A metro operator wants a wheeled telepresence service robot for its station concourses. It patrols, shows advertising and lets a passenger talk by video to a remote member of staff. The concourses are crowded, so it must sidestep without turning first, and turn on the spot in a lift. Advertisers need one upright picture facing forward and a larger one facing back. The remote operator needs a camera of their own that looks around and up at faces.

Floors are indoor tiles with uneven joints and short ramps. The air is warm and humid. Children will climb on the robot and adults will lean on it. Station staff must reach the computers behind a key, without dismantling the robot.

The maker is a small robot builder with its own assembly and test benches. Around it are the usual suppliers for castings, mouldings, machined and printed parts, sheet metal, welding, coating, electronics and catalogue components.

| Need | Target or limit |
|---|---|
| Yearly volume | 12 |
| Length, width, height | 900, 650, 1,900 mm at most |
| Turning circle | 1,000 mm at most |
| Mass | 95 kg at most |
| Speed with a clear way ahead | 0.8 m/s |
| Ramp, driving and holding | 1 in 20 |
| Step under any one wheel | 10 mm |
| Running time | 4 h |
| Picture diagonal, front and rear | at least 26 and 35 in |
| Operator's camera | 300° around; 15° down to 60° up |
| Touching a person ahead at creeping speed | stops within 25 mm |
| Child standing on the front edge | 250 N |
| Adult leaning on the body's flat top | 400 N |
| Push at 1,400 mm height, any direction | 160 N without overturning |
| Emergency stop | in view from every side |
| Air temperature | up to 35 °C |

**Design reasoning**

**1. What the concourse asks of the chassis**

I size at the 95 kg limit. The tall screens put the centre of mass an estimated 31 mm behind the middle. With a 430 mm wheelbase, a rear wheel carries 95 × (215 + 31) / 430 / 2 = 27 kg, about 270 N. A 1 in 20 ramp takes 47 N, and rolling at 3% another 28 N, so the drives must give 75 N.

**2. Sidestepping: four mecanum wheels**

Two driven wheels with castors are simpler but cannot move sideways. Four steered wheels can, but need eight motors. Four mecanum wheels need four motors and no steering.

- Each 152 mm wheel has 15 rollers at 45° between two steel plates on an aluminium hub.
- Each has a 24 V, 60 W gearmotor rated 4 N m at 100 rpm. Together they give 4 × 4 / 0.076 = 210 N, and the speed is 0.80 m/s.
- The brakes hold 4 × 0.12 × 30 / 0.076 = 189 N, against 47 N on the ramp.

The gearbox shaft should not carry the wheel. A stub axle runs in two 6202 bearings in an aluminium block, and a keyed coupling brings only torque. The wheel's middle overhangs the outer bearing by 45.5 mm, its contact with the floor wanders 16 mm farther, and the bearings stand 17 mm apart, so the outer one sees 270 × 78.5 / 17 = 1,250 N.

**3. Keeping all four wheels down**

On a rigid chassis one wheel would lift at every bad joint, and a mecanum drive would then veer. Four separate suspensions would let a tall robot sway. I fix the rear axle and let the front one rock 1.35° each way on a 12 mm pin. Over the 524 mm track that is 12 mm at one wheel. Two springs of 54 N/mm, 172 mm from the pin, resist roll with about 55 N m per degree.

**4. Weight low, screens high**

The frame is welded from 25 × 25 × 1.5 steel tube. The 10 kg battery lies on the floor plate between the axles. It holds 25.6 V × 40 Ah = 1,024 Wh, or 5.1 h at 200 W.

The mast is two 40 × 40 × 2 aluminium tubes bolted to the frame at two levels. Inside a single tube the cables would have to pass its cross bolts; the pair leaves an open gap of 20 mm. A 160 N push at 1,400 mm bends the posts with 175 N m at the upper bolts. There, with the bolt holes taken off, they have about 5,660 mm³ between them: 31 MPa, where 6063-T6 yields at about 170.

Each large display sits in a folded aluminium case, finished on the bench and hung by four M6 screws. Moulded cases would need large tools for 12 robots a year.

**5. A camera that turns without a slip ring**

The camera pans 350° and tilts from 20° down to 80° up, between stops. A slip ring would add contacts to a USB line. Instead the leads hang free on the pan axis, down between the mast posts. About 590 mm of free length takes 175° of twist, or 297° per metre, against the 360° for which the leads are rated.

Small geared steppers drive both axes. Pan has 75 mN m, and the leads resist with an estimated 6. Tilt has 30 mN m; a 0.15 kg ball with its centre 10 mm off the axis would ask 15.

**6. A nose that opens as a hood**

A lift-off cover needs somewhere to put it, and gas springs need room among the electronics. Two friction hinges of 5 N m hold the hood where it is let go, since its weight asks an estimated 8 N m. Slotted stays stop it at 105°, and a keyed cam lock shuts it.

Under the flat top run 3 × 30 ribs from wall to wall. With 400 N right over one rib, the moment is 400 × 436 / 4 = 43.6 N m. Rib and 60 mm of top plate have 893 mm³: 49 MPa.

**7. Touching people gently**

The bumper slides 20 mm on two 16 mm rods against light springs. Proximity switches trip after 2 mm and stop forward drive, while reverse stays live so that the robot can back off. At 95 kg the drives' rated torque slows it at 2.2 m/s². From 0.2 m/s, with 0.03 s of delay, it needs 9 + 6 = 15 mm more.

The drivers allow 0.8 m/s only while the laser scanner reports 500 mm clear ahead.

A child's 250 N acts 107 mm ahead of the rods' guides. In the middle, that gives 36 MPa in the bored rods and about 55 MPa in the ledge's lip at its bolt holes; toward one side, a single rod can see nearly twice as much.

**Making twelve a year**

- Panels, decks and cases: 5052 aluminium, laser cut, then folded or rolled, welded where needed and powder coated. Bends keep clear of holes, or the holes are drilled afterwards.
- Axle bars and hangers: 4 mm steel, laser cut, with bores reamed.
- Bearing blocks: milled, with bearing seat and motor pilot bored in one set-up.
- Hubs, axles, roller pins and roller sleeves: turned.
- Roller tyres: TPU moulded over their sleeves. At 720 a year this small mould is worthwhile.
- Crown, mast cap, camera shells, gears and bumper guides: sintered PA12, which needs no tools. The crown is made in halves because a whole one is wider than the printer.
- Bought: gearmotors, drivers, displays, computer, sensors, battery, hinges, lock, bearings and switches.

**Cables**

- Motor leads rise through grommets near each axle; the front pair bends with the rocker.
- Long looms follow the side walls, leaving the battery's way out free.
- Each screen case has two sockets facing the mast, with slack to plug it in before hanging.

**Assembly and service**

1. Weld and coat the frame; fit floor and hangers.
2. Build rollers, wheels and drives; join the drives in pairs and hang the axles.
3. Bolt in the mast posts; fit bumper, apron and side panels, then the wheels.
4. Fit power modules, decks, battery and computer tray.
5. Lay the mast leads, close the mast covers, then plug in and hang the front case.
6. Fit body and hood; bond the crown on last, since the stays go in through its opening.
7. Fit the camera. With it looking ahead, clamp its leads untwisted, then hang the rear case over the clamp.

For service, the hood opens onto the computers. With the tray off and the battery unplugged and unstrapped, the battery lifts out. The rear deck slides off backward from the power bay.

**Check against the brief**

- Size: met, about 806 × 582 × 1,698 mm. Turning circle: met, about 910 mm.
- Mass: 75 kg estimated; to be weighed.
- Sidestepping: met by the wheels. Speed: met, 0.80 m/s.
- Ramp: met, 210 N against 75 N driving and 189 N against 47 N holding.
- Step under one wheel: all four wheels stay down up to 12 mm by calculation; driving over the edge is to be tested.
- Running time: 5.1 h calculated; to be tested.
- Pictures: met, about 29 and 39 in.
- Talking by video: a call camera in the crown, a microphone on the mast cap and a speaker in each flank are drawn; whether speech is understood in a noisy concourse is to be tested.
- Camera: met, 350°, and 20° down to 80° up.
- Contact stop: 17 mm calculated at the bumper; to be tested. **Missed** in front of the wheels, which stand 50 mm outside the bumper on each side. The bumper must reach across them, and its guides be worked out again for a touch at its end and for a child standing there. Someone who steps in close while it runs at 0.8 m/s is touched faster than this. The flanks have no sensors at all. A laser scanner low on each must bar sidesteps and turns toward anyone near and, with the nose's, slow the robot before a passer-by can step in; their reach is to be worked out.
- Child on the front edge: even at twice 36 MPa the rods stay far below the 190 MPa at which 303 steel yields. The lip's 55 MPa is a mean across its width. Its peak at one bolt, the printed guides, and the floor plate that carries them ahead of the frame, are to be worked out for a child at one side, then load tested.
- Adult on the flat top: 49 MPa in the ribs, below the 65 MPa at which 5052 yields even when welding has softened it. Near a side one of the hood's two rubber buffers may carry 400 × 133 / 284 + 28 = 215 N, and a 20 mm buffer is rated for only 167 N. The buffers are therefore 25 mm across: by area, the same rubber takes an estimated 167 × (25 / 20)² = 261 N. Their supplier must confirm that, and they and the sheet deck under them, ahead of the frame, are to be tested. The printed crown ahead of the flat top is not rated for this. People will lean there too, so it needs ribs, light enough for the hinges, and a load test. With 400 N near its edge, one buffer may carry 400 × 302 / 284 + 28 = 453 N: **missed**. Harder or larger buffers must be found for that.
- Push: **missed**. Backward it overturns at 75 × 9.81 × 0.184 / 1.4 = 97 N, forward it tips onto its bumper at 129 N, and sideways it overturns below 138 N. Because the front axle rocks, a rear wheel already lifts at an estimated 80 to 90 N sideways. About 17 kg of ballast, placed to centre the weight, a wheelbase 80 mm longer and a track 50 mm wider would raise the overturning push to 92 × 9.81 × 0.255 / 1.4 = 164 N lengthwise, within the limits. All three must be done, since a falling robot can crush a child; the ballast leaves 3 kg for the larger chassis and the other changes. The weights are estimates, and sideways the rocking axle takes some of the margin, so the changed robot must be weighed and its push tested.
- Emergency stop: **missed** from the front right. One button is behind the mast cap, the other on the left flank. A third must go on the right flank, where the meters and antennas have to make room.
- Keyed access: met, the cam lock's key frees the hood, which opens onto the computers.
- 35 °C: two 120 mm fans are fitted; to be tested.
- Humid air: not shown. Frame and panels are coated, but the stub axles, couplings, hub washers, rocker pin and rocker springs are only blackened, the keys and hub rings are bare steel, and all of these would rust; a better protection must be chosen for them.

**A robot that still topples too easily**

The changes still needed to the chassis, bumper, buffers and crown, the flank scanners, the third stop button and the better rust protection are not in the model that follows. All of them hold up its release.

design.py (build123d, millimetres) builds the pieces and their assembly, and ends with product, the parts list, where each made piece names the folder of its shop programs. Its other words: bodies: what moves as one, the first standing still; joins: how the copies of a body hold; joints: a tree, each at 0 in the pose drawn; stops: copies that meet at the end of a range; loops: pins that close a linkage; couples: gears, screws, belts and cables; rolls: how it runs on the floor; springs: their two ends; cables: drawn only; order: each copy with the way it comes from, and how far; show: about six seconds of the product at work; along: threaded on before the wire is fixed; yearly: how many are made in a year; spec: the ratings, loads, sizes and flows of such a product; drives: what moves each axis; tolerances: datums, sizes and fits that matter, by piece. Part 1 of 5:

FILE: design.py
"""Telepresence service robot on four mecanum wheels. x forward, y to its left, z up; the origin lies on the floor amid the wheels."""

import functools
import math

from build123d import *


# Stock and fastening
FOIL, SHEET, PLATE, BAR = 1, 2, 3, 4  # sheet thicknesses; each is bent over a radius of one thickness
SETBACK = 2 * SHEET  # from a flange's outer face to the start of its bend
WALL = 3  # printed shells
SEAM = 0.3  # between neighbouring panels
EDGE_BREAK, SHORT_EDGE = 0.3, 25  # a large panel's cut edges are brushed off; the break isn't drawn in round holes, or on short edges that run into a flange's root
DISPLAY_HOLE = 5.5  # for the M4 screws of the large displays, which stand far apart
CLEAR = {2.2: 2.5, 2.9: 3.4, 3: 3.4, 3.5: 4.2, 4: 4.5, 5: 5.5, 6: 6.6, 8: 8.5}  # clearance hole of each screw
PILOT = {2.2: 1.7, 2.9: 2.3, 3.5: 2.7, 4.2: 3.3}  # pilot hole of each tapping screw
CLINCH_HOLE, CLINCH_D, CLINCH_H = {4: 5.4, 5: 6.4, 6: 8.75}, {4: 7.9, 5: 8.7, 6: 11.05}, {4: 2, 5: 2, 6: 4}  # self-clinching nuts
FLOOR_GROMMET, DECK_GROMMET = (20, 15, 25, 2, PLATE), (40, 32, 48, 2.2, SHEET)  # hole, bore, rim, its thickness, sheet

# Mecanum wheels
WHEEL_R, WHEELBASE, TRACK = 76, 430, 524
ROLLERS, ROLLER_SKEW = 15, 45
ROLLER_D, ROLLER_END_D, ROLLER_L = 19, 15.3, 45
ORBIT = WHEEL_R - ROLLER_D / 2  # from the axle to the middle of a roller
SLEEVE_BORE, SLEEVE_D, SLEEVE_L, SLEEVE_COLLAR_D, SLEEVE_COLLAR_L = 7, 11, 48.4, 13, 24  # the collar keys the tyre
PIN_D, PIN_L, PIN_TAP, PIN_CHAMFER, TAB_HOLE = 5, 51, 7, 0.2, 3.2  # the pin is bright bar, h9
ROLLER_BUSH_BORE, ROLLER_BUSH_L, ROLLER_BUSH_FLANGE = PIN_D + 0.06, 5, 1  # flanged plain bush 5 x 7 x 5
DISC_R, TAB_W, FINGER_BACK, FINGER_HEEL = 58.5, 10, 3, -5  # a finger widens toward the disc
TAB_INSET = 1.3  # a tab lies this far inside its pin, which keeps the steel 3 above the floor
HUB_D, HUB_L, HUB_PILOT, HUB_PCD, HUB_SCREWS, HUB_TAP = 60, 48, 32, 48, 6, 12
HUB_NOSE_D, HUB_RECESS_D, HUB_FLOOR = 28, 23, 4
HUB_RING_D, HUB_RING = 21, 1.5  # DIN 988: through it the hub bears on the inner ring alone
DOWEL_D, DOWEL_L, DOWEL_SUNK, DOWEL_HOLE = 4, 10, 7, 4.1  # ISO 2338: one clocks each plate to the hub

# Wheel drives, measured along the axle from the wheel's middle, outward positive
BLOCK, BLOCK_OUT, BLOCK_IN = 60, -40, -106
BEARING_BORE, BEARING_D, BEARING_W = 15, 35, 11  # 6202
COLLAR_D, COLLAR_L, END_PLAY = 19, 6, 0.2
HUB_NOSE_END = BLOCK_OUT + HUB_RING
COLLAR_OUT = BLOCK_OUT - BEARING_W
COLLAR_IN = COLLAR_OUT - COLLAR_L
SEAT_FLOOR = COLLAR_IN - BEARING_W - END_PLAY
JOURNAL_D, HUB_SEAT_D, JOURNAL_IN = BEARING_BORE + 0.01, BEARING_BORE - 0.04, -69
SHAFT_D, STUB_D, AXLE_IN, AXLE_OUT, AXLE_TAP = 12, 11.96, -86, HUB_FLOOR - 0.5, 14
HUB_KEY, HUB_KEY_L, HUB_KEY_AT, HUB_KEY_SUNK = 5, 20, -26, 3  # DIN 6885 A
STUB_KEY, STUB_KEY_L, STUB_KEY_AT, STUB_KEY_SUNK = 4, 12, -78, 2.5  # DIN 6885 A
HUB_KEYWAY, STUB_KEYWAY = 9.8, 7.8  # from the axis to the keyway's floor
COUPLING_D, COUPLING_L = 24, 34
MOTOR_D, MOTOR_PILOT, MOTOR_PCD, MOTOR_L, MOTOR_LEAD_Y = 56, 32, 45, 146, 75
BLOCK_TAP_Z, BLOCK_TAP_SPAN, BLOCK_TAP = (-52, -94), 38, 14

# Axles: two bars join two bearing blocks; the rear pair, under the mast, is fixed; the front pair rocks on a pin between two springs
AXLE_BAR_H, HANGER_L, HANGER_LOW, HANGER_FOOT, HANGER_BOLT_Y = 56, 300, 58, 34, 120
LOCK_Y = (-135, -60, 60, 135)
ROCKER_PIN, BUSH_D, BUSH_FLANGE_D, BUSH_FLANGE, ROCKER_GAP, ROCK = 12, 16, 22, 1.6, 2, 1.35  # one wheel may stand 12 higher than the rest
BUSH_BORE, BUSH_SEAT_D = ROCKER_PIN + 0.1, BUSH_D + 0.06  # pressing takes up about half of the bore's extra size
ROCKER_STOP_Y, ROCKER_STOP_H, RAIL_OFFSET = 205, 9, 55
ROCKER_WIRE, ROCKER_SPRING_D, ROCKER_COILS, ROCKER_FITTED, ROCKER_FREE = 3.5, 22, 4.5, 33, 38  # 54 N/mm each, together 55 N m a degree
ROCKER_SPRING_Y, SPRING_POCKET, CUP_BORE, CUP_D, CUP_FLANGE_D = 172, 2, 23, 28, 36
SPRING_FOOT_Z = WHEEL_R + BLOCK / 2 - SPRING_POCKET
SPRING_HEAD_Z = SPRING_FOOT_Z + ROCKER_FITTED

# Base
HALF = 220  # half the width of base and body
FLOOR_Z, DECK_Z = 120, 320
FLOOR_TOP = FLOOR_Z + PLATE
TUBE, TUBE_WALL, TUBE_R = 25, 1.5, 3  # the welded frame
FRAME_REAR, FRAME_FRONT, FRAME_TOP = -302.5, 282.5, DECK_Z - 2 * SHEET
FRAME_MID, RAIL_Y = (FRAME_REAR + FRAME_FRONT) / 2, HALF - SHEET - TUBE / 2
LOW_RAIL_Z, TOP_RAIL_Z = FLOOR_TOP + TUBE / 2, FRAME_TOP - TUBE / 2
SIDE_RAIL_L, CROSS_RAIL_L, POST_L = FRAME_FRONT - FRAME_REAR, 2 * RAIL_Y - TUBE, TOP_RAIL_Z - LOW_RAIL_Z - TUBE
POST_X = (FRAME_REAR + TUBE / 2, FRAME_FRONT - TUBE / 2)
RAIL_HOLES = (-270, -205, -135, -80, -35, 35, 80, 135, 205, 270)
POST_HOLE_Z, TAIL_SCREW_Y = (191, 222), 100
BOLT_HOLE, CRUSH_D, CRUSH_HOLE = 7, 10, 10.5  # a sleeve inside the tube takes each bolt's pull
DOOR_AT, DOOR, DOOR_OPENING, DOOR_PITCH = (-150, 222), (230, 130), (200, 110), (215, 90)  # over fuses, contactor and converters
WELL_FRONT, WELL_HALF, TRAY_X, TRAY_HALF, TRAY_LIP = 160, 179, (42, 182), 193, 14  # the battery lifts out through a well under the tray
SIDE_FRONT, SIDE_LIP = 292.7, 24
SIDE_STUD_X, SIDE_STUD_L, SIDE_STUD_FOOT, SIDE_STUD_HOLE, SIDE_WASHER = (-195, 0, 195), 35, 5.5, 10.5, (4.3, 16, 1.2)  # the holes let the welded frame be 2 higher or lower
SIDE_SCREEN_AT, SIDE_WINDOW, SIDE_GLASS, BEZEL, BEZEL_SCREW = (-14, 211), (166, 96), (174, 104, 4), (218, 150, 7), (100, 68, -57)
GASKET_T, GASKET_FITTED, PAD_T, PAD_FITTED, PAD_L = 1.5, 1, 3, 2.5, 270  # foam behind the side display, rubber under the battery straps
BUTTON_X, BUTTON_Z, NETWORK_AT = -146, (165, 200, 235, 270), (-264, 165)
CHARGE_PANEL, KEY_AT, CHARGE_AT = (112, 272, 155, 286), (240, 258), (150, 214)
FAN, FAN_PITCH, FAN_T, FAN_HOLE = 120, 105, 25, 4.4  # standard 120 mm fan
REAR_SONAR_Y, REAR_SONAR_Z = (-165, 0, 165), 172

# Nose, apron and bumper: arcs about one upright axis
NOSE_X, NOSE_R = 165, 255
SLOT_LOW, SLOT_HIGH, CHIN_LOW, CHIN_WINDOW, CHIN_WINDOW_ANGLE = 178, 235, 112, (122, 162), 54
SONAR_BAND_R, SONAR_BAND_TOP, SONAR_BAND_ANGLE, SONAR_ANGLES, SONAR_Z, SONAR_D = 248, 155, 49, (-41, 0, 41), 139, 18
LAMP_ANGLE, LAMP_Z, LAMP_SPAN, LAMP_H, LAMP_T = 36.5, 272, 20, 28, 7
SLIT_ANGLE, SLIT_Z, SCANNER_X, DEPTH_CAMERA_X = 21, (280, 298), 368, 388
CAMERA_SHELF_Z, CAMERA_SHELF_REAR, CAMERA_SHELF_HALF = 277, 372, 75
BULKHEAD_Z, SHELF_LIP, SHELF_LIP_Y = (156, 263), 22, 185
BUMPER_R, BUMPER_ANGLE, BUMPER_LOW, BUMPER_TOP, STRIP_H = 280, 58, 52, 110, 12
LEDGE_INNER_R, LEDGE_CHORD, LEDGE_LIP_Y, LEDGE_LIP_LOW = 236, 372, 110, 58
BUMPER_BACK, TARGET_Z = LEDGE_CHORD - 2 * PLATE - BAR, (53, 102)
GUIDE_Y, GUIDE_Z, GUIDE_L, GUIDE_LOW, BUMPER_TRAVEL = 90, 88, 36, 70, 20  # sprung slides
GUIDE_HALF, GUIDE_FLANGE_HALF, GUIDE_FLANGE, ROD_D = 15, 30, 12, 16
GUIDE_BORE, GUIDE_LAND, GUIDE_SWAY = ROD_D + 0.4, 6, 1.5  # ahead of its land a rod may sway, so that a blow on one corner can't jam the slides
SWITCH_L, SWITCH_GAP = 34, 3  # a switch sees the rear target up to 5 away, so it opens after 2 of the travel
SPRING_WIRE, SPRING_D, SPRING_COILS, SPRING_FITTED, SPRING_FREE = 1.4, 20, 5, 34, 48
ROD_L, GUIDE_NOSE = GUIDE_L + SPRING_FITTED, SPRING_FITTED - BUMPER_TRAVEL
GUIDE_FRONT = BUMPER_BACK - SPRING_FITTED

# Body and hood
BODY_REAR, BODY_SEAM, BODY_TOP = -30, 92, 770
HOOD_GAP = 2  # between the shut hood and both deck and body
BODY_FRONT, HOOD_REAR = BODY_SEAM - HOOD_GAP / 2, BODY_SEAM + HOOD_GAP / 2
TOP_RIB_X, TOP_RIB_H = (56, 128, 213), 30  # ribs from wall to wall under the flat top carry a person who leans on it
BUFFER_ANGLE, BUFFER_R, BUFFER_D, BUFFER_H, BUFFER_PLATE, BUFFER_STUD_L = 28, 239, 25, 10, 1.5, 15  # the shut hood stands on two rubber buffers, set by their nuts
BUFFER_LUG_Z, BUFFER_LUG_HALF, BUFFER_LUG_EDGE = 336, 30, 12
CREASE_X, BROW_Z = 225, 645  # the crown falls from the crease to the brow
NOSE_ARC, NOSE_CORNER_R = 55, 40
CROWN_CENTRE_X, CROWN_ROWS, CROWN_LIP = 335, ((0, 1), (8, 0.86), (13, 0.55), (15, 0.25)), 14  # rows: rise, scale
CAP_REAR, CAP_FRONT, CAP_TIP, CAP_TIP_R, CAP_T, CAP_WINDOW = -107, 99, (26, 166), 25, 2, (30, 24, 3)  # along the crown's slope, from its middle
HINGE_Y, HOOD_OPEN = 152, 105
TORQUE_HINGE_L = 60
TORQUE_HINGE_W = 60  # width, open flat
TORQUE_HINGE_T = 7  # leaf thickness
TORQUE_HINGE_K = 16  # barrel diameter
TORQUE_HINGE_PIN = 8  # pin diameter
TORQUE_HINGE_HAND = 1  # 1 left: the fixed leaf at the left, seen from the front with the longer barrel at the bottom; -1 right
TORQUE_HINGE_SPLIT = 37.2  # length of the fixed leaf's barrel
TORQUE_HINGE_PX = 36  # screw pitch across the pin
TORQUE_HINGE_PY = 36  # screw pitch along the pin
TORQUE_HINGE_HOLE = 6.4  # screw hole
TORQUE_HINGE_SINK = 12.8  # countersink diameter
STAY_EYE, STAY_PIN = (112, 656), (77, 536)  # a stay turns on the hood's stud and slides on the body's
STAY_W, STAY_SLOT, STAY_STUD_D, STAY_STUD_L, NYLON_T = 18, 7.6, 7.1, 8, 1.6
LOCK_ANGLE, LOCK_Z, LOCK_TURN, LOCK_PLAY, KEEPER_W, KEEPER_H, KEEPER_FOOT, KEEPER_SLOT = 48, 362, 90, 0.2, 44, 22, 28, 4  # the lock on the left of the nose
CAM_LOCK_D = 19  # barrel's thread
CAM_LOCK_FLAT = 16  # barrel across its two flats
CAM_LOCK_L = 16  # barrel length under the head
CAM_LOCK_HEAD = 23  # head diameter
CAM_LOCK_HEADH = 2.5  # head height
CAM_LOCK_PLUG = 13  # plug diameter
CAM_LOCK_AF = 22  # nut across flats
CAM_LOCK_NUT = 3  # nut thickness
CAM_LOCK_DOOR = 2  # door thickness that the nut is drawn for
CAM_LOCK_CAM = 35  # cam length from the plug's axis
CAM_LOCK_CAMW = 16  # cam width
CAM_LOCK_CAMT = 2  # cam thickness
CAM_LOCK_OFFSET = 0  # cam's tip stands back from its root by; turned over, it stands forward
CAM_LOCK_SCREW = 8  # cam screw's head, across flats
CAM_LOCK_KEYW = 7.5  # key blade width
CAM_LOCK_KEYL = 16  # key blade length in the plug
ANTENNA_X, ANTENNA_Z, ANTENNA_OUT, ANTENNA_L = (-13, 41), 700, 30, 162
METER_X, METER_Z, METER_HOLE = 17, (613, 657), (52, 24)
SPEAKER_AT, SPEAKER_PITCH = (18, 552), 40
PATCH = ((146, 604), (264, 568), (222, 476), (172, 476), (132, 540))
HOOD_GUIDE_X, HOOD_GUIDE_Z = (55, 79), 368
BATTERY, BATTERY_X, STRAP_X, STRAP_W, STRAP_FOOT = (165, 300, 165), 64.5, (20, 110), 25, 28
BATTERY_HANDLE, BATTERY_PLUG, BATTERY_PLUG_IN, BATTERY_PLUG_AT = (25, 130, 24), (37, 16, 34), 18, (110, 127)

# Mast and screens
MAST_POST, MAST_WALL, MAST_POST_Y, MAST_TOP = 40, 2, 30, 1512  # posts inside the cover
MAST_RAIL_X = -WHEELBASE / 2 + RAIL_OFFSET
MAST_X = MAST_RAIL_X - TUBE / 2 - MAST_POST / 2
MAST_DEPTH, MAST_FLAT, MAST_WIDE, MAST_FLANGE_D, COVER_TOP = 55, 45, 90, 220, 1480
FLANGE_SCREW_R, TONGUE_HALF = 96, 70  # the flange's tongue covers the slot by which the rear deck slides off the mast
MAST_BOLT_Z, HEAD_BOLT_Z, MAST_PORT_Z = (505, 757, 1469), 1498, 1050
LUG_HALF, LUG_END = 42, 10  # each screen case hangs on a lug above and a lug below it
MAST_WINDOW, MAST_WINDOW_DROP, VIDEO_SOCKET_Y, SUPPLY_SOCKET_Y = (66, 130), 35, 16, -20  # two sockets in each case's back look into the mast through a window
HDMI, VIDEO_PLUG, SOCKET_FLANGE, SOCKET_DEPTH = (14, 4.6, 9), (20, 14), 3, 22  # HDMI type A: width, height and depth of its shell; width and depth of the plug's grip
SUPPLY_NOSE, SUPPLY_PLUG, PLUG_DROP = (12, 9), (18, 22), 26  # diameter and length; both plugs are angled, and their leads leave downward
NOTCH, NOTCH_HOLE_Z, HATCH, HATCH_Z, HATCH_PITCH = (30, 11), 18, (22, 58), 425, 46
SPACER_AF, SPACER_L, SPACER_TAP, MAST_STUD_L = 17, MAST_DEPTH - SHEET - MAST_POST / 2, 14, 60
RIM, RIM_SCREW, LIP = 18, 11.5, 13  # end trays' rims and the lips that frame a display
RIM_PLAY = 0.5  # a side between rim and shell, for their bends and their coats
RIM_HEAD_HOLE = 9  # a display's screws bear on the shell, and their heads look through the rim
RIM_OUT, FACET_SCREWS, CORNER_SCREW = SHEET + RIM_PLAY, (11, 31), 11
FRONT_FACE, FRONT_SIDE, FRONT_HALF, FRONT_BACK_HALF, FRONT_Z = -27, -108, 226, 196, (775, 1480)
REAR_FACE, REAR_SIDE, REAR_HALF, REAR_Z, REAR_RAIL_PITCH = -355, -272, 276, (518, 1456), 230
WING_ROOT, SPINE_HALF = Vector(-202, 104), 50
GLASS_BORDER, GLASS_ROOM, GLASS_T, GLASS_BED, DISPLAY_PLAY = 30, 1.5, 1.5, 1, 0.4
FACE_SCREW, BACK_SCREW, DISPLAY_T, SCREEN_RAIL_W, SCREEN_RAIL_LIP = 13, 13, 24, 60, 22

# Mast cap and pan-tilt camera; the camera's sizes count from the cap's top
MAST_CAP, MAST_CAP_TOP, MAST_CAP_Z = (210, 220, 130), (110, 124, 77), (1482, 1522, 1556)  # six-sided: length, width in the middle, width at the ends
HEAD_BRACKET_L, MAST_CAP_SCREW_Z = 50, 1494
MICROPHONE_AT, EYE_Z, CAP_STOP_Z = (53, 1496), 1504, 1502
CAMERA_D, CAMERA_BASE_H, TURRET_TOP, TURRET_TOP_D, TILT_Z = 100, 31, 69, 92, 108
BALL_D, BALL_HALF, CHEEK_D, ARM_IN, ARM_OUT, TRUNNION_D = 68, 23, 46, 23.5, 30, 14
PAN_DRAWN, PAN_RANGE, TILT_RANGE = 20, 175, (-20, 80)
PAN_BORE, PAN_BEARING_D, PAN_BEARING_W, PAN_BEARING_Z, SPIGOT_BORE = 25, 37, 7, (10, 24), 13  # 6805
PAN_HOUSING_D, PAN_FLANGE_D, PAN_FLANGE, PAN_SHOULDER_D, PAN_COLLAR_D, PAN_CABLE_D = 42, 46, 2, 34, 28, 10
PAN_SEAT_D, PAN_RELIEF = PAN_BEARING_D - 0.02, 0.5  # a light press; the lower ring goes in flush, short of its shoulder
SPINDLE_D, SPINDLE_Z = PAN_BORE - 0.01, (PAN_BEARING_Z[0] + 0.8, CAMERA_BASE_H + 1)  # short of the gear, which clamps the inner rings
MODULE, GEAR_TEETH, PINION_TEETH, BACKLASH = 1, 40, 16, 0.35
PAN_CENTRES = MODULE * (GEAR_TEETH + PINION_TEETH) / 2
STEPPER_CAN, STEPPER_H, STEPPER_OFFSET, STEPPER_PITCH, STEPPER_EAR, STEPPER_BOSS = 28, 19, 8, 35, 0.8, 9  # 28BYJ-48
TILT_MOTOR_Y = -13
STOP_PIN_D, STOP_DEPTH, PAN_STOP_R, TILT_STOP_R = 3.6, 1.9, 44, 13  # a pin in an arc groove ends each axis
CHANNEL_W, CHANNEL_DEPTH, CHANNEL_LEAN, LEAD_SLOT = 10, 4.5, 28, 3.6  # the leads are laid into the left arm from outside
CHANNEL_L = (TILT_Z - TURRET_TOP) / math.cos(math.radians(CHANNEL_LEAN))
TURRET_SEAM_Z, TURRET_WINDOW, CARD_SLOT, CARD_SLOT_ANGLE = 56, (12, 16), (3, 13), -105

# Twist run: the ball's three leads hang on the pan axis from a tie in the turret, down between the mast posts, and turn up into a P-clip behind the rear window
BUNDLE_D, TWIST_LOOP_Z, P_CLIP_Y, P_CLIP_Z = 5, 1000, 6.5, 1065  # the loop under the clip is the slack by which the cap lifts off
SADDLE_D, SADDLE_BACK, SADDLE_Z, TIE_Z, LEAD_BEND_Z = 9, 1, (36, 48), 44.5, 54  # heights from the cap's top; the tie goes round saddle and leads
RETURN_LANE, STOP_LANE, USB_LANE_X, LANE_Z = (-15, 5), (-17, -7), 10.5, (930, 985)  # from the pan axis: leads that stand still move aside between these heights
TIE_W, TIE_T, TIE_HEAD = 2.5, 1, (5, 4.7, 3.6)  # cable tie 2.5 x 100
P_CLIP_W, P_CLIP_T, P_CLIP_BEND, P_CLIP_HOLE, P_CLIP_HOLE_X, P_CLIP_END, P_CLIP_GRIP = 10, 1.2, 1, 4.4, 10.5, 15.5, 2.6  # nylon P-clip 5
P_CLIP_WASHER = (4.3, 9, 0.8)  # ISO 7089 M4

# Electronics: length, width and height of each bought box
DRIVER, CONVERTER, FUSE_BLOCK, CONTACTOR = (56, 90, 34), (72, 72, 32), (60, 80, 36), (44, 44, 52)
BRANCH_FUSES, USB_HUB = (30, 70, 30), (44, 100, 24)
SAFETY_RELAY, PRECHARGE, CHOPPER, CHARGE_DIODE = (23, 100, 114), (16, 50, 16), (26, 70, 30), (26, 50, 22)
COMPUTER, PLAYER, ROUTER, AMPLIFIER, VIDEO_BOARD = (130, 130, 52), (90, 90, 24), (74, 84, 26), (56, 70, 24), (54, 140, 18)
EAR, CLIP_EYE = 12, 6  # a box's mounting flange; a clip holds its cable this far off the wall
MOTION_BOARD, MOTION_BOARD_AT, CAMERA_BOARD, BOARD_T, BOARD_INSET, STANDOFF_D, STANDOFF_H = (110, 130), (300, 45), (44, 64), 1.6, 4.5, 4.2, 10
MOTION_PLUGS = {
    **{name: (-48, y) for name, y in (("supply", 49.5), ("contactor", 37), ("pilot", 26), ("front driver", 9), ("rear driver", -13.5), ("buttons", -34), ("rear fan", -49.5))},
    **{name: (49, 39 - 13 * k) for k, name in enumerate(("left lamp", "left bumper", "left sonar", "middle sonar", "right sonar", "right bumper", "right lamp"))},
    **{name: (16 * k - 22, 59) for k, name in enumerate(("body fan", "safety relay", "release", "rear sonars"))},
    "usb": (0, -60), "scanner": (30, -59),
}
CAMERA_PLUGS = {"tilt motor": (-17.5, 14), "tilt home": (-17.5, -6), "pan home": (-17.5, -17), "pan motor": (0, 27), "uplink": (17.5, -14), "light": (17.5, 14), "camera": (-6, -28), "camera link": (6, -28)}

X, Y, Z = Vector(1, 0, 0), Vector(0, 1, 0), Vector(0, 0, 1)
SIDES = (-1, 1)  # right, left
UP = (Align.CENTER, Align.CENTER, Align.MIN)
CUT = Mode.SUBTRACT


def sin(degrees):
    return math.sin(math.radians(degrees))


def cos(degrees):
    return math.cos(math.radians(degrees))


def at(point, out=Z, across=None):
    """A place whose z axis points along out: for a screw, the seat of its head."""
    return Location(Plane(point, x_dir=across, z_dir=out))


def on_nose(radius, angle, z):
    """A place on an arc about the nose's axis, looking outward, with its y axis up."""
    return at((NOSE_X + radius * cos(angle), radius * sin(angle), z), (cos(angle), sin(angle), 0), (-sin(angle), cos(angle), 0))


def on_side(x, z, side=-1, proud=0):
    """A place on a side of the base or body, looking outward, with its y axis up."""
    return at((x, side * (HALF + proud), z), side * Y, -side * X)


def ring(radius, count, z=0, start=0):
    return [Pos(radius * cos(start + k * 360 / count), radius * sin(start + k * 360 / count), z) for k in range(count)]


def corners(length, width, z=0):
    return [Pos(i * length / 2, j * width / 2, z) for i in SIDES for j in SIDES]


def within(frames, places):
    """Each of the places, once in each of the frames."""
    return [frame * place for frame in frames for place in places]


def behind(places, grip):
    """The places of the nuts for these bolts."""
    return [place * Pos(0, 0, -grip) * FLIP for place in places]


def ears(size):
    """The two screws of a box that stands on flanges."""
    return [Pos(0, side * (size[1] + EAR) / 2, PLATE) for side in SIDES]


HOME, FLIP, TURN = Location(), Rot(180, 0, 0), Rot(0, 0, 180)

# Places in a wheel and its drive: z points outward along the axle, x toward the floor
CORNERS = [(i, j) for i in (1, -1) for j in SIDES]  # front right, front left, rear right, rear left
WHEELS = [at((i * WHEELBASE / 2, j * TRACK / 2, WHEEL_R), j * Y, -Z) for i, j in CORNERS]
HANDS = [i * j for i, j in CORNERS]  # the top rollers point at the robot's middle
ROLLER_PLACES = [wheel * Rot(0, 0, k * 360 / ROLLERS) * Pos(ORBIT, 0, 0) * Rot(-ROLLER_SKEW * hand, 0, 0) for wheel, hand in zip(WHEELS, HANDS) for k in range(ROLLERS)]
ROLLER_SCREWS = within(ROLLER_PLACES, [end * Pos(0, 0, PIN_L / 2 + SHEET) for end in (HOME, FLIP)])
ROLLER_BUSHES = within(ROLLER_PLACES, [end * Pos(0, 0, SLEEVE_L / 2) for end in (HOME, FLIP)])
PLATE_SCREW_SEATS = within((HOME, FLIP), ring(HUB_PCD / 2, HUB_SCREWS, HUB_L / 2 + SHEET))
DOWEL_SEATS = within((HOME, FLIP), ring(HUB_PCD / 2, 1, HUB_L / 2, 180 / HUB_SCREWS))
DOWELS = within(WHEELS, within(DOWEL_SEATS, [Pos(0, 0, -DOWEL_SUNK)]))
MOTOR_SCREW_SEATS = ring(MOTOR_PCD / 2, 4, BLOCK_OUT + PLATE)
BLOCK_SCREW_SEATS = [at((i * BLOCK_TAP_SPAN / 2, j * (BLOCK / 2 + BAR), z), j * Y) for j in SIDES for i in SIDES for z in BLOCK_TAP_Z]
SPRING_SEAT = at((-BLOCK / 2, 0, ROCKER_SPRING_Y - TRACK / 2), -X)
AXLE_BEARINGS = within(WHEELS, [Pos(0, 0, COLLAR_IN - BEARING_W), Pos(0, 0, COLLAR_OUT)])
HUB_KEY_SEAT = at((BEARING_BORE / 2 - HUB_KEY_SUNK, 0, HUB_KEY_AT), X, Z)
STUB_KEY_SEAT = at((SHAFT_D / 2 - STUB_KEY_SUNK, 0, STUB_KEY_AT), X, Z)
SET_SCREW_SEAT = STUB_KEY_SEAT * Pos(0, 0, STUB_KEY + 5)

# Places under the base: front axle first; x of each points away from its axle
AXLE_SIDES = [Pos(i * WHEELBASE / 2, 0, WHEEL_R) * turn for i in (1, -1) for turn in (HOME, TURN)]
AXLE_BARS = within(AXLE_SIDES, [Pos(BLOCK / 2, 0, 0)])
HANGERS = [side * Pos(BLOCK / 2 + BAR + gap, 0, 0) for side, gap in zip(AXLE_SIDES, (ROCKER_GAP, ROCKER_GAP, 0, 0))]
HANGER_BOLTS = within(AXLE_SIDES, [at((RAIL_OFFSET, j * HANGER_BOLT_Y, FLOOR_Z - BAR - WHEEL_R), -Z) for j in SIDES])
LOCK_SCREWS = within(HANGERS[2:], [at((BAR, y, 0), X) for y in LOCK_Y])
ROCKER_BUSHES = within(AXLE_BARS[:2], [at((BAR, 0, 0), X)])
ROCKER_GRIP = BLOCK + 4 * BAR + 2 * ROCKER_GAP
ROCKER_PIN_SEAT = at((WHEELBASE / 2 + ROCKER_GRIP / 2, 0, WHEEL_R), X)
ROCKER_STOPS = [Pos(WHEELBASE / 2, j * ROCKER_STOP_Y, FLOOR_Z) for j in SIDES]
ROCKER_SPRINGS, SPRING_CUPS = ([Pos(WHEELBASE / 2, j * ROCKER_SPRING_Y, z) for j in SIDES] for z in (SPRING_FOOT_Z, FLOOR_Z))

# Places in the base
SIDE_RAILS = [Pos(FRAME_MID, j * RAIL_Y, z) * turn for z, turn in ((LOW_RAIL_Z, FLIP), (TOP_RAIL_Z, HOME)) for j in SIDES]
CROSS_RAILS = [Pos(side.position.X + way * RAIL_OFFSET, 0, LOW_RAIL_Z) for side, way in zip(AXLE_SIDES, (1, -1, 1, -1))] + [Pos(x, 0, TOP_RAIL_Z) for x in (*POST_X, MAST_RAIL_X)]
POST_MID = (LOW_RAIL_Z + TOP_RAIL_Z) / 2
FRAME_POSTS = [Pos(x, j * RAIL_Y, POST_MID) * turn for x, turn in zip(POST_X, (TURN, HOME)) for j in SIDES]
RAIL_X = [FRAME_MID + x for x in RAIL_HOLES]
FLOOR_PORTS = [Pos(i * WHEELBASE / 2, j * MOTOR_LEAD_Y, FLOOR_TOP) for i, j in CORNERS] + [Pos(GUIDE_FRONT - 14, j * GUIDE_Y / 2, FLOOR_TOP) for j in SIDES]
DECK_PORTS = [Pos(x, y, DECK_Z) for x, y in ((215, 50), (215, 0), (365, -55))]
DOOR_PLACE = on_side(*DOOR_AT, 1)
DOOR_SCREW_SEATS = corners(*DOOR_PITCH, SHEET)
DOOR_NUTS = behind(within([DOOR_PLACE], DOOR_SCREW_SEATS), 2 * SHEET)
RAIL_BOLT_SEATS = [Pos(0, j * HANGER_BOLT_Y, TUBE / 2) for j in SIDES] + [at((TUBE / 2, j * MAST_POST_Y, 0), X) for j in SIDES]
TAIL_SCREW_SEATS = [Pos(0, j * TAIL_SCREW_Y, TUBE / 2) for j in SIDES]
SIDE_STUDS = [at((FRAME_MID + x, j * (HALF - SHEET), LOW_RAIL_Z), -j * Y) for j in SIDES for x in SIDE_STUD_X]
FLOOR_SCREWS = [at((x, j * RAIL_Y, FLOOR_Z), -Z) for j in SIDES for x in (*RAIL_X[:5:2], *RAIL_X[7::2])]
REAR_DECK_SCREWS = [Pos(x, j * RAIL_Y, DECK_Z) for j in SIDES for x in RAIL_X[:5]] + [Pos(POST_X[0], j * TAIL_SCREW_Y, DECK_Z) for j in SIDES]
BODY_SCREWS = [Pos(x, j * RAIL_Y, DECK_Z + SHEET) for j in SIDES for x in RAIL_X[5:7]]
FRONT_DECK_SCREWS = [Pos(x, j * RAIL_Y, DECK_Z) for j in SIDES for x in RAIL_X[7::2]]
END_COVER_SCREWS = [at((FRAME_REAR - SHEET, j * RAIL_Y, z), -X) for j in SIDES for z in POST_HOLE_Z]
APRON_SCREWS = [at((FRAME_FRONT + SHEET, j * RAIL_Y, z), X) for j in SIDES for z in POST_HOLE_Z]
SHELF_SCREWS = [at((FRAME_FRONT, y, z), -X) for z in (SLOT_LOW - 14, SLOT_HIGH + 14) for y in (-160, -50, 50, 160)]
SIDE_SCREEN = on_side(*SIDE_SCREEN_AT)
BEZEL_SCREW_SEATS = [Pos(i * BEZEL_SCREW[0], y, BEZEL[2] - 2) for i in SIDES for y in BEZEL_SCREW[1:]]
BUTTONS = [on_side(BUTTON_X, z) for z in BUTTON_Z]
NETWORK_SOCKET, KEY_SWITCH, CHARGE_SOCKET = on_side(*NETWORK_AT), on_side(*KEY_AT, proud=FOIL), on_side(*CHARGE_AT, proud=FOIL)
STOP_BUTTONS = [at((MAST_X - MAST_CAP[0] / 2, 0, CAP_STOP_Z), -X), on_side(35, 690, 1)]  # over the rear screen, seen from behind and from both sides; on the left flank
RELEASE_BUTTON, RESET_BUTTON = on_side(35, 620, 1), on_side(-5, 640, 1)
FANS = [at((FRAME_REAR - SHEET, -82, POST_MID), -X, Y), at((BODY_REAR, 0, 680), -X, Y)]
FAN_SCREWS = within(FANS, corners(FAN_PITCH, FAN_PITCH))
FAN_NUTS = behind(FAN_SCREWS, SHEET + FAN_T)
SONARS = [on_nose(SONAR_BAND_R, angle, SONAR_Z) for angle in SONAR_ANGLES]
REAR_SONARS = [at((FRAME_REAR - SHEET, y, REAR_SONAR_Z), -X) for y in REAR_SONAR_Y]
LAMPS = [Pos(NOSE_X, 0, LAMP_Z) * Rot(0, 0, j * LAMP_ANGLE) for j in SIDES]
LAMP_SCREW_SEATS = [Rot(0, 0, j * (LAMP_SPAN / 2 - 1.2)) * at((NOSE_R + LAMP_T - 3, 0, 0), X) for j in SIDES]
SCANNER, DEPTH_CAMERA = Pos(SCANNER_X, 0, SLOT_LOW), Pos(DEPTH_CAMERA_X, 0, CAMERA_SHELF_Z)
SCANNER_SCREW_SEATS, DEPTH_SCREW_SEATS = within([FLIP], corners(30, 30, SHEET)), within([FLIP], corners(0, 45, SHEET)[:2])
GUIDES = [Pos(GUIDE_FRONT, j * GUIDE_Y, GUIDE_Z) for j in SIDES]
GUIDE_SCREW_SEATS = [Pos(x, j * (GUIDE_FLANGE_HALF - 7), FLOOR_Z - GUIDE_FLANGE - GUIDE_Z) * FLIP for x in (7 - GUIDE_L, GUIDE_NOSE - 7) for j in SIDES]
GUIDE_NUTS = behind(within(GUIDES, GUIDE_SCREW_SEATS), GUIDE_FLANGE + PLATE)
SWITCH_SEAT = Pos(SWITCH_GAP + SWITCH_L / 2 - GUIDE_L, 0, GUIDE_LOW - GUIDE_Z) * TURN * FLIP
SWITCH_SCREW_SEATS = [Pos(-12, j * 5.5, 6) for j in SIDES]
BUMPER_RODS, BUMPER_BOLTS = within(GUIDES, [at((-GUIDE_L, 0, 0), X)]), within(GUIDES, [at((-GUIDE_L - BAR, 0, 0), -X)])
STRAPS = [Pos(x, 0, FLOOR_TOP) for x in STRAP_X]
STRAP_SCREW_SEATS = [Pos(0, j * (BATTERY[1] / 2 + STRAP_FOOT - 10), SHEET) for j in SIDES]
BATTERY_REAR = BATTERY_X - BATTERY[0] / 2
BATTERY_PLACE, BATTERY_SOCKET = Pos(BATTERY_X, 0, FLOOR_TOP), at((-BATTERY[0] / 2, *BATTERY_PLUG_AT), -X, Y)
BATTERY_SCREWS = within(STRAPS, STRAP_SCREW_SEATS) + [Pos(BATTERY_REAR - 17, j * 80, FLOOR_TOP + SHEET) for j in SIDES]
DRIVERS = [Pos(WHEELBASE / 2, 0, FLOOR_TOP), Pos(-105, -123, FLOOR_TOP)]
CONVERTERS = [Pos(-WHEELBASE / 2, j * 140, FLOOR_TOP) for j in SIDES]
FUSE_BLOCK_AT, BRANCH_FUSES_AT = Pos(-105, 135, FLOOR_TOP), Pos(-240, 0, FLOOR_TOP)
CONTACTORS = [Pos(x, y, FLOOR_TOP) for x, y in ((-117, 42), (-117, -29), (-70, 42))]  # two in series for the drives, then the main one
PRECHARGE_AT, CHOPPER_AT, CHARGE_DIODE_AT = Pos(-64, -33, FLOOR_TOP), Pos(-61, -123, FLOOR_TOP), Pos(-60, 140, FLOOR_TOP)
POWER_SCREWS = [seat for places, size in ((DRIVERS, DRIVER), (CONVERTERS, CONVERTER), ([FUSE_BLOCK_AT], FUSE_BLOCK), ([BRANCH_FUSES_AT], BRANCH_FUSES), (CONTACTORS, CONTACTOR),
                                          ([PRECHARGE_AT], PRECHARGE), ([CHOPPER_AT], CHOPPER), ([CHARGE_DIODE_AT], CHARGE_DIODE)) for seat in within(places, ears(size))]
MODULE_NUTS, BATTERY_NUTS = behind(POWER_SCREWS, 2 * PLATE), behind(BATTERY_SCREWS, SHEET + PLATE)

# Places in the body and on the hood
TRAY_TOP = DECK_Z + SHEET
TRAY_SCREWS = [Pos(x, j * (WELL_HALF + TRAY_HALF) / 2, TRAY_TOP) for j in SIDES for x in (TRAY_X[0] + 12, TRAY_X[1] - 12)]
TRAY_NUTS = behind(TRAY_SCREWS, 2 * SHEET)
COMPUTER_AT, PLAYER_AT, ROUTER_AT, AMPLIFIER_AT = Pos(112, -101, TRAY_TOP), Pos(104, 133, TRAY_TOP) * Rot(0, 0, 90), Pos(90, 32, TRAY_TOP), Pos(290, -100, DECK_Z)
TRAY_BOX_SCREWS = within([COMPUTER_AT], ears(COMPUTER)) + within([PLAYER_AT], ears(PLAYER)) + within([ROUTER_AT], ears(ROUTER))
USB_HUB_AT, SAFETY_RELAY_AT = Pos(222, -105, DECK_Z), Pos(250, 135, DECK_Z) * Rot(0, 0, 90)
DECK_BOX_SCREWS = within([AMPLIFIER_AT], ears(AMPLIFIER)) + within([USB_HUB_AT], ears(USB_HUB)) + within([SAFETY_RELAY_AT], ears(SAFETY_RELAY))
MOTION_BOARD_PLACE = Pos(*MOTION_BOARD_AT, DECK_Z - SHEET + STANDOFF_H)
MOTION_BOARD_SEATS, CAMERA_BOARD_SEATS = (corners(l - 2 * BOARD_INSET, w - 2 * BOARD_INSET, BOARD_T) for l, w in (MOTION_BOARD, CAMERA_BOARD))
STANDOFFS = within([MOTION_BOARD_PLACE * Pos(0, 0, -STANDOFF_H - BOARD_T)], MOTION_BOARD_SEATS)
ANTENNAS, METERS = [on_side(x, ANTENNA_Z) for x in ANTENNA_X], [on_side(METER_X, z) for z in METER_Z]
SPEAKERS = [on_side(*SPEAKER_AT, j) for j in SIDES]
SPEAKER_SCREWS = within(SPEAKERS, corners(SPEAKER_PITCH, SPEAKER_PITCH))
HOOD_GUIDES = [at((0, j * HALF, HOOD_GUIDE_Z), j * Y, X) for j in SIDES]
HOOD_GUIDE_SEATS = [Pos(x, 0, 0) for x in HOOD_GUIDE_X]
HINGES = [Pos(BODY_SEAM, j * HINGE_Y, BODY_TOP) for j in SIDES]
HINGE_SEATS = corners(TORQUE_HINGE_PX, TORQUE_HINGE_PY, TORQUE_HINGE_T + 0.32)  # two in the fixed leaf, then two in the moving one
HINGE_SCREWS = within(HINGES, HINGE_SEATS[:2]) + within(HINGES, HINGE_SEATS[2:])
HINGE_NUTS = [at((seat.position.X, seat.position.Y, BODY_TOP - PLATE), -Z) for seat in HINGE_SCREWS]
HOOD_PIVOT = Vector(BODY_SEAM, 0, BODY_TOP + TORQUE_HINGE_K / 2)
STAY_STUDS = [at((x, j * (HALF - SHEET), z), -j * Y) for x, z in (STAY_PIN, STAY_EYE) for j in SIDES]
STAY_FOOT, STAY_HEAD = (Vector(x, 0, z) for x, z in (STAY_PIN, STAY_EYE))
STAY_SHUT, STAY_OPEN = (STAY_FOOT - STAY_HEAD).length, (STAY_FOOT - HOOD_PIVOT - (STAY_HEAD - HOOD_PIVOT).rotate(Axis.Y, -HOOD_OPEN)).length
STAYS = [at(STAY_HEAD + j * Y * (HALF - SHEET - STAY_STUD_L / 2), j * Y, STAY_FOOT - STAY_HEAD) for j in SIDES]
HOOD_LOCK = on_nose(NOSE_R, LOCK_ANGLE, LOCK_Z) * Rot(0, 0, -90)  # locked, its cam points down
KEEPER = Pos(NOSE_X, 0, DECK_Z) * Rot(0, 0, LOCK_ANGLE) * Pos(NOSE_R - CAM_LOCK_L + SHEET + SEAM, 0, 0)
KEEPER_SEATS = [Pos(8 - KEEPER_FOOT, j * (KEEPER_W / 2 - 8), SHEET) for j in SIDES]
KEEPER_SCREWS = within([KEEPER], KEEPER_SEATS)
BUFFER_LUGS = [Pos(NOSE_X, 0, 0) * Rot(0, 0, j * BUFFER_ANGLE) * Pos(-NOSE_X, 0, 0) for j in SIDES]
BUFFER_NUT_SEAT = Pos(NOSE_X + BUFFER_R, 0, BUFFER_LUG_Z + PLATE)
BUFFERS, BUFFER_NUTS = within(BUFFER_LUGS, [Pos(NOSE_X + BUFFER_R, 0, DECK_Z + BUFFER_H)]), within(BUFFER_LUGS, [BUFFER_NUT_SEAT])
CLIPS = [at((30, 0, BODY_TOP - PLATE), -Z, Y), at((150, 0, BODY_TOP - PLATE), -Z, Y), at((MAST_X + USB_LANE_X, MAST_POST_Y - MAST_POST / 2, 1470), -Y, Z)]
CROWN_FALL = math.degrees(math.atan2(BODY_TOP - BROW_Z, NOSE_X + NOSE_R - CREASE_X))
CROWN_PLANE = Plane((CROWN_CENTRE_X, 0, BODY_TOP - (CROWN_CENTRE_X - CREASE_X) * sin(CROWN_FALL) / cos(CROWN_FALL)), x_dir=(cos(CROWN_FALL), 0, -sin(CROWN_FALL)), z_dir=(sin(CROWN_FALL), 0, cos(CROWN_FALL)))
CROWN_RIM = PLATE * cos(CROWN_FALL)  # the crown ends in a rim that stands on the wall and is as deep as the hood's top
GLUE_LINE, LIP_GAP, LIP_RIB_Y = 0.15, 0.8, (30, 110, 180)  # ribs on the crown's lip set the bond's gap, and are sanded to fit
CALL_CAMERA = Location(CROWN_PLANE) * Pos(0, 0, CROWN_ROWS[-1][0] + GLUE_LINE + CAP_T)
CALL_CAMERA_SEATS = corners(40, 36, SHEET)

# Places on the mast
MAST = Pos(MAST_X, 0, 0)
MAST_POSTS = [Pos(MAST_X, j * MAST_POST_Y, 0) for j in SIDES]
MAST_FOOT_BOLTS = [at((MAST_RAIL_X + TUBE / 2, j * MAST_POST_Y, z), X) for z in (LOW_RAIL_Z, TOP_RAIL_Z) for j in SIDES]
MAST_POST_HOLES = (LOW_RAIL_Z, TOP_RAIL_Z, *MAST_BOLT_Z, HEAD_BOLT_Z)
POST_BOLT_SEATS = [at((MAST_POST / 2, 0, z), X) for z in MAST_POST_HOLES]
RAIL_SLEEVES = within(within(CROSS_RAILS[:4], RAIL_BOLT_SEATS[:2]) + MAST_FOOT_BOLTS, [Pos(0, 0, -TUBE)])
POST_SLEEVES = behind(within(MAST_POSTS, POST_BOLT_SEATS), 0)
VIDEO_SOCKETS, SUPPLY_SOCKETS = ([at((MAST_X + i * MAST_DEPTH, y, MAST_PORT_Z), -i * X, -i * Y) for i in SIDES] for y in (VIDEO_SOCKET_Y, SUPPLY_SOCKET_Y))  # rear, front

MAST_FLANGE_SCREWS = within([MAST], ring(FLANGE_SCREW_R, 6, DECK_Z + PLATE, 90)[:4]) + [Pos(BODY_REAR - 16, j * (TONGUE_HALF - 8), DECK_Z + PLATE) for j in SIDES]
COVER_PATH = [Vector(1.5, -MAST_WIDE), Vector(MAST_DEPTH, -MAST_FLAT), Vector(MAST_DEPTH, MAST_FLAT), Vector(1.5, MAST_WIDE)]
COVER_FACETS = [at((a + b) / 2, (b - a).cross(Z), b - a) for a, b in (COVER_PATH[:2], COVER_PATH[2:])]
MAST_COVERS, HATCH_SEAT, HATCH_SCREW_SEATS = [MAST, MAST * TURN], COVER_FACETS[0] * Pos(16, HATCH_Z, 0), corners(0, HATCH_PITCH, FOIL)[:2]
HATCHES = within(MAST_COVERS, [HATCH_SEAT])
P_CLIP = MAST * at((-MAST_POST / 2, P_CLIP_Y, P_CLIP_Z), -X, Y)  # on the back of the left post
P_CLIP_PILOT = MAST_POSTS[1].inverse() * P_CLIP * Pos(P_CLIP_HOLE_X, 0, 0)
P_CLIP_SEAT, P_CLIP_EYE = P_CLIP * Pos(P_CLIP_HOLE_X, 0, P_CLIP_GRIP), (P_CLIP * Pos(0, 0, P_CLIP_T + BUNDLE_D / 2)).position


def on_posts(side, reach, *heights):
    """A place before (side 1) or behind each mast post at each height, looking away from it."""
    return [at((MAST_X + side * reach, j * MAST_POST_Y, z), side * X) for z in heights for j in SIDES]


MAST_STUDS = on_posts(1, MAST_STUD_L / 2, *MAST_BOLT_Z)
MAST_SPACERS = on_posts(-1, MAST_POST / 2, *MAST_BOLT_Z) + on_posts(1, MAST_POST / 2, *MAST_BOLT_Z) + on_posts(1, MAST_POST / 2 + SHEET, HEAD_BOLT_Z)
HEAD_BOLTS = on_posts(-1, MAST_POST / 2 + SHEET, HEAD_BOLT_Z)
COVER_SCREWS = on_posts(1, MAST_DEPTH, MAST_BOLT_Z[0]) + on_posts(-1, MAST_DEPTH, MAST_BOLT_Z[1])
FRONT_LUG_BOLTS, REAR_LUG_BOLTS = on_posts(1, MAST_DEPTH + SHEET, MAST_BOLT_Z[1], HEAD_BOLT_Z), on_posts(-1, MAST_DEPTH + SHEET, *MAST_BOLT_Z[::2])

# Places in the screen cases, each about its own middle height; a case is the same upside down
FRONT_CASE, REAR_CASE = Pos(0, 0, sum(FRONT_Z) / 2), Pos(0, 0, sum(REAR_Z) / 2)
FRONT_H, REAR_H = (FRONT_Z[1] - FRONT_Z[0]) / 2, (REAR_Z[1] - REAR_Z[0]) / 2
REAR_RAIL_Z = (-REAR_RAIL_PITCH, 0, REAR_RAIL_PITCH)


def edge_screws(x, half, height, between, rim=RIM_OUT):
    """A column of screws down each side of a case: one through each end tray's rim, and those between."""
    return [at((x, j * (half + rim * (z not in between)), z), j * Y) for j in SIDES for z in (RIM_SCREW - height, *between, height - RIM_SCREW)]


FRONT_DISPLAY_SEATS = edge_screws(FRONT_FACE - FACE_SCREW, FRONT_HALF, FRONT_H, (0,), 0)
FRONT_EDGE_SEATS = edge_screws(FRONT_SIDE + BACK_SCREW, FRONT_HALF, FRONT_H, (0,))
FRONT_PATH = [Vector(FRONT_FACE, FRONT_HALF), Vector(FRONT_SIDE, FRONT_HALF), Vector(MAST_X + MAST_DEPTH, FRONT_BACK_HALF)]
FACET_WAY = (FRONT_PATH[2] - FRONT_PATH[1]).normalized()
FRONT_FACET_SEATS = within((HOME, FLIP), [at(FRONT_PATH[1] + FACET_WAY * along + Z * j * (FRONT_H - RIM_SCREW), FACET_WAY.cross(Z)) * Pos(0, 0, RIM_OUT) for j in SIDES for along in FACET_SCREWS])
FRONT_CORNER_SEATS = [at((FRONT_FACE + RIM_OUT, i * (FRONT_HALF - CORNER_SCREW), j * (FRONT_H - RIM_SCREW)), X) for i in SIDES for j in SIDES]
REAR_DISPLAY_SEATS = edge_screws(REAR_FACE + FACE_SCREW, REAR_HALF, REAR_H, REAR_RAIL_Z, 0)
REAR_EDGE_SEATS = edge_screws(REAR_SIDE - BACK_SCREW, REAR_HALF, REAR_H, REAR_RAIL_Z)
WING_TIP = Vector(REAR_SIDE, REAR_HALF)
WING_WAY, WING_L = (WING_TIP - WING_ROOT).normalized(), (WING_TIP - WING_ROOT).length
WING_OUT = WING_WAY.cross(Z)


def on_wing(along, z, proud=0):
    return at(WING_ROOT + WING_WAY * along + WING_OUT * proud + Z * z, WING_OUT, WING_WAY)


WING_RIM_SEATS = within((HOME, FLIP), [on_wing(along, j * (REAR_H - RIM_SCREW), RIM_OUT) for j in SIDES for along in (14, WING_L / 2, WING_L - 16)])
SPINE_SEATS = within((HOME, FLIP), [on_wing(14, z) for z in REAR_RAIL_Z])
KEYPAD_COVERS = within((HOME, FLIP), [on_wing(WING_L - 28, 0)])
FRONT_RAIL = at((FRONT_SIDE + 4 + SCREEN_RAIL_LIP, 0, 0), X, Z)
REAR_RAILS = [at((REAR_SIDE - 4 - SCREEN_RAIL_LIP, 0, z), -X, Z) for z in REAR_RAIL_Z]
DISPLAY_SCREWS = within([FRONT_CASE], FRONT_DISPLAY_SEATS + FRONT_CORNER_SEATS) + within([REAR_CASE], REAR_DISPLAY_SEATS)
CASE_SCREWS = within([FRONT_CASE], FRONT_EDGE_SEATS + FRONT_FACET_SEATS) + within([REAR_CASE], REAR_EDGE_SEATS + WING_RIM_SEATS + SPINE_SEATS + within(KEYPAD_COVERS, [Pos(0, 0, FOIL)]))
VIDEO_BOARDS = [FRONT_CASE * FRONT_RAIL, REAR_CASE * REAR_RAILS[1]]

# Places in the mast cap and the camera
CAMERA = Pos(MAST_X, 0, MAST_CAP_Z[2])
TURRET = CAMERA * Rot(0, 0, PAN_DRAWN)
BALL = TURRET * Pos(0, 0, TILT_Z)
CAP_FACET = [Vector(MAST_CAP[0] / 2, MAST_CAP[2] / 2), Vector(0, MAST_CAP[1] / 2)]
CAP_FACET_WAY = (CAP_FACET[0] - CAP_FACET[1]).normalized()
MAST_CAP_SCREWS = within([MAST * Pos(0, 0, MAST_CAP_SCREW_Z) * turn for turn in (HOME, FLIP, TURN, TURN * FLIP)], [at((CAP_FACET[0] + CAP_FACET[1]) / 2, Z.cross(CAP_FACET_WAY))])
MICROPHONE, EYE = at((MAST_X + MAST_CAP[0] / 2, *MICROPHONE_AT), X), at((MAST_X + MAST_CAP[0] / 2, 0, EYE_Z), X)
BASE_SCREW_SEATS = within([FLIP], ring(CAMERA_D / 2 - 8, 3, WALL))
GEAR_SCREW_SEATS = within([FLIP], ring(9.2, 3, -3.5))
PAN_MOTOR = at((-PAN_CENTRES, 0, -WALL), Z, -Y)
TILT_MOTOR = at((0, TILT_MOTOR_Y, 0), -Y, -Z)
STEPPER_SEATS = [Pos(i * STEPPER_PITCH / 2, -STEPPER_OFFSET, -STEPPER_EAR) * FLIP for i in SIDES]
BALL_SCREW_SEATS = [at((13, 6, j * 16), Y) for j in SIDES]
CHEEK_SCREW_SEATS = [at((-13.5, j * (ARM_IN + ARM_OUT) / 2, 0), -X) for j in SIDES]
CAMERA_BOARD_PLACE = Pos(31, 0, -12) * FLIP
PAN_HALL, PAN_MAGNET = Pos(0, 36, CAMERA_BASE_H - 1.5), Rot(0, 0, -PAN_DRAWN) * Pos(0, 36, CAMERA_BASE_H + 1)
TILT_HALL, TILT_MAGNET = at((0, 1.5 - BALL_HALF, -16), -Y, X), at((0, -ARM_IN, -16), -Y)
CHANNEL = at((0, ARM_OUT - CHANNEL_DEPTH / 2, 0), (-sin(CHANNEL_LEAN), 0, -cos(CHANNEL_LEAN)), Y)  # from the tilt axis down the left arm
TIE = at(((SADDLE_D - BUNDLE_D) / 2, 0, TIE_Z), X, Y)  # its tail points to the window in the turret's floor
PAN_BEARINGS, STEPPERS = within([CAMERA], [Pos(0, 0, z) for z in PAN_BEARING_Z]), [CAMERA * PAN_MOTOR, BALL * TILT_MOTOR]


# Features that many pieces share
def block(x0, x1, y0, y1, z0, z1, mode=Mode.ADD):
    with Locations(((x0 + x1) / 2, (y0 + y1) / 2, (z0 + z1) / 2)):
        Box(abs(x1 - x0), abs(y1 - y0), abs(z1 - z0), mode=mode)


def rod(d, z0, z1, places=(HOME,), mode=Mode.ADD):
    """A cylinder from z0 to z1 along the z axis of each place."""
    with Locations(*within(places, [Pos(0, 0, (z0 + z1) / 2)])):
        Cylinder(d / 2, abs(z1 - z0), mode=mode)


def holes(places, d, depth=8):
    """A hole under each place."""
    rod(d, -depth, 1, places, CUT)


def pad(length, width, radius, z0, z1, places=(HOME,), mode=Mode.ADD):
    """A rectangle with round corners, from z0 to z1 along the z axis of each place."""
    with BuildSketch(Plane.XY.offset(z0)) as outline:
        RectangleRounded(length, width, radius)
    for place in places:
        extrude(place * outline.sketch, amount=z1 - z0, dir=Plane(place).z_dir, mode=mode)


def spun(*profile, mode=Mode.ADD):
    """Revolves a profile of (diameter, z) about the z axis."""
    with BuildSketch(Plane.XZ) as section:
        Polygon(*((d / 2, z) for d, z in profile), align=None)
    revolve(section.sketch, Axis.Z, mode=mode)


def leftward(path, distance):
    """The path moved to its left, with mitred corners."""
    path = [Vector(p) for p in path]
    normals = [Z.cross((b - a).normalized()) for a, b in zip(path, path[1:])]
    return [p + (m + n) * (distance / (1 + m.dot(n))) for p, m, n in zip(path, normals[:1] + normals, normals + normals[-1:])]


def folded(path, t=SHEET):
    """The section of a sheet that lies left of the path, with a bend at each corner."""
    near, far = leftward(path, 0), leftward(path, t)
    with BuildSketch() as section:
        Polygon(*near, *far[::-1], align=None)
        for k in range(1, len(near) - 1):
            left = (near[k] - near[k - 1]).cross(near[k + 1] - near[k]).Z > 0
            for corner, radius in ((near[k], t + t * left), (far[k], 2 * t - t * left)):
                fillet(section.vertices().sort_by_distance(corner)[0], radius)
    return section.sketch


def upright(section, z0, z1, mode=Mode.ADD):
    extrude(Pos(0, 0, z0) * section, amount=z1 - z0, dir=Z, mode=mode)


def flange(a, b, out, up, height, t=SHEET):
    """Bends a flange from the edge a-b of a sheet's outer face: the sheet ends toward out, and the flange rises along up."""
    a, b = Vector(a), Vector(b)
    section = Plane(a, x_dir=out, z_dir=out.cross(up)) * folded([(-1, 0), (2 * t, 0), (2 * t, height)], t)
    extrude(section, amount=(b - a).length, dir=(b - a).normalized())


def is_long(edge):
    return edge.length > SHORT_EDGE


def break_edges(panel, size, only=lambda edge: True):
    """Chamfers a panel's cut edges on both faces; a size of 0 leaves the blank as the laser cuts it."""
    normals = {}
    for face in panel.faces():
        for edge in face.edges().filter_by(lambda e: e.length > PLATE + SEAM and not e.is_closed).filter_by(only):
            normals.setdefault(edge, []).append(face.normal_at(edge @ 0.5))
    if size:
        chamfer([edge for edge, (a, b) in normals.items() if a.dot(b) < 0.5], size)


def band(radius, t, z0, z1, angle, mode=Mode.ADD):
    """A strip rolled about the nose's axis, angle to each side."""
    with BuildSketch(Plane((NOSE_X, 0, 0), x_dir=(cos(angle), -sin(angle), 0), z_dir=(-sin(angle), -cos(angle), 0))) as section:
        Polygon((radius - t, z0), (radius, z0), (radius, z1), (radius - t, z1), align=None)
    revolve(section.sketch, Axis((NOSE_X, 0, 0), Z), 2 * angle, mode=mode)


def bow(rear, half, radius=NOSE_R):
    """A plan with a square stern and the nose's arc in front."""
    corner = NOSE_X + math.sqrt(radius**2 - half**2)
    with BuildSketch() as plan:
        with BuildLine():
            Polyline((corner, half), (rear, half), (rear, -half), (corner, -half))
            ThreePointArc((corner, -half), (NOSE_X + radius, 0), (corner, half))
        make_face()
    return plan.sketch


def grille(place, rings, width, spokes, web):
    """Rings of arc slots through a sheet."""
    with BuildSketch(Plane(place).offset(1)) as slots:
        for radius in rings:
            Circle(radius + width / 2)
            Circle(radius - width / 2, mode=CUT)
        with PolarLocations(0, spokes, 45):
            Rectangle(max(rings) + width, web, align=(Align.MIN, Align.CENTER), mode=CUT)
    extrude(slots.sketch, amount=-2 - SHEET, dir=Plane(place).z_dir, mode=CUT)


def fan_opening(place):
    grille(place, (54, 47, 40, 33, 26), 4, 4, 5)
    holes(within([place], corners(FAN_PITCH, FAN_PITCH)), CLEAR[4] + 0.3)


def stop_groove(place, radius, first, last):
    """An arc groove under a place, in which a stop pin's middle runs from the first angle to the last."""
    beyond = math.degrees(math.asin(STOP_PIN_D / 2 / radius))
    with BuildSketch(Plane(place * Rot(0, 0, first - beyond) * Rot(90, 0, 0))) as section:
        with Locations((radius, 0)):
            Rectangle(STOP_PIN_D + 0.8, 2 * STOP_DEPTH)
    revolve(section.sketch, place.z_axis, last - first + 2 * beyond, mode=CUT)


def seen_from(frame, places):
    return within([frame.inverse()], places)
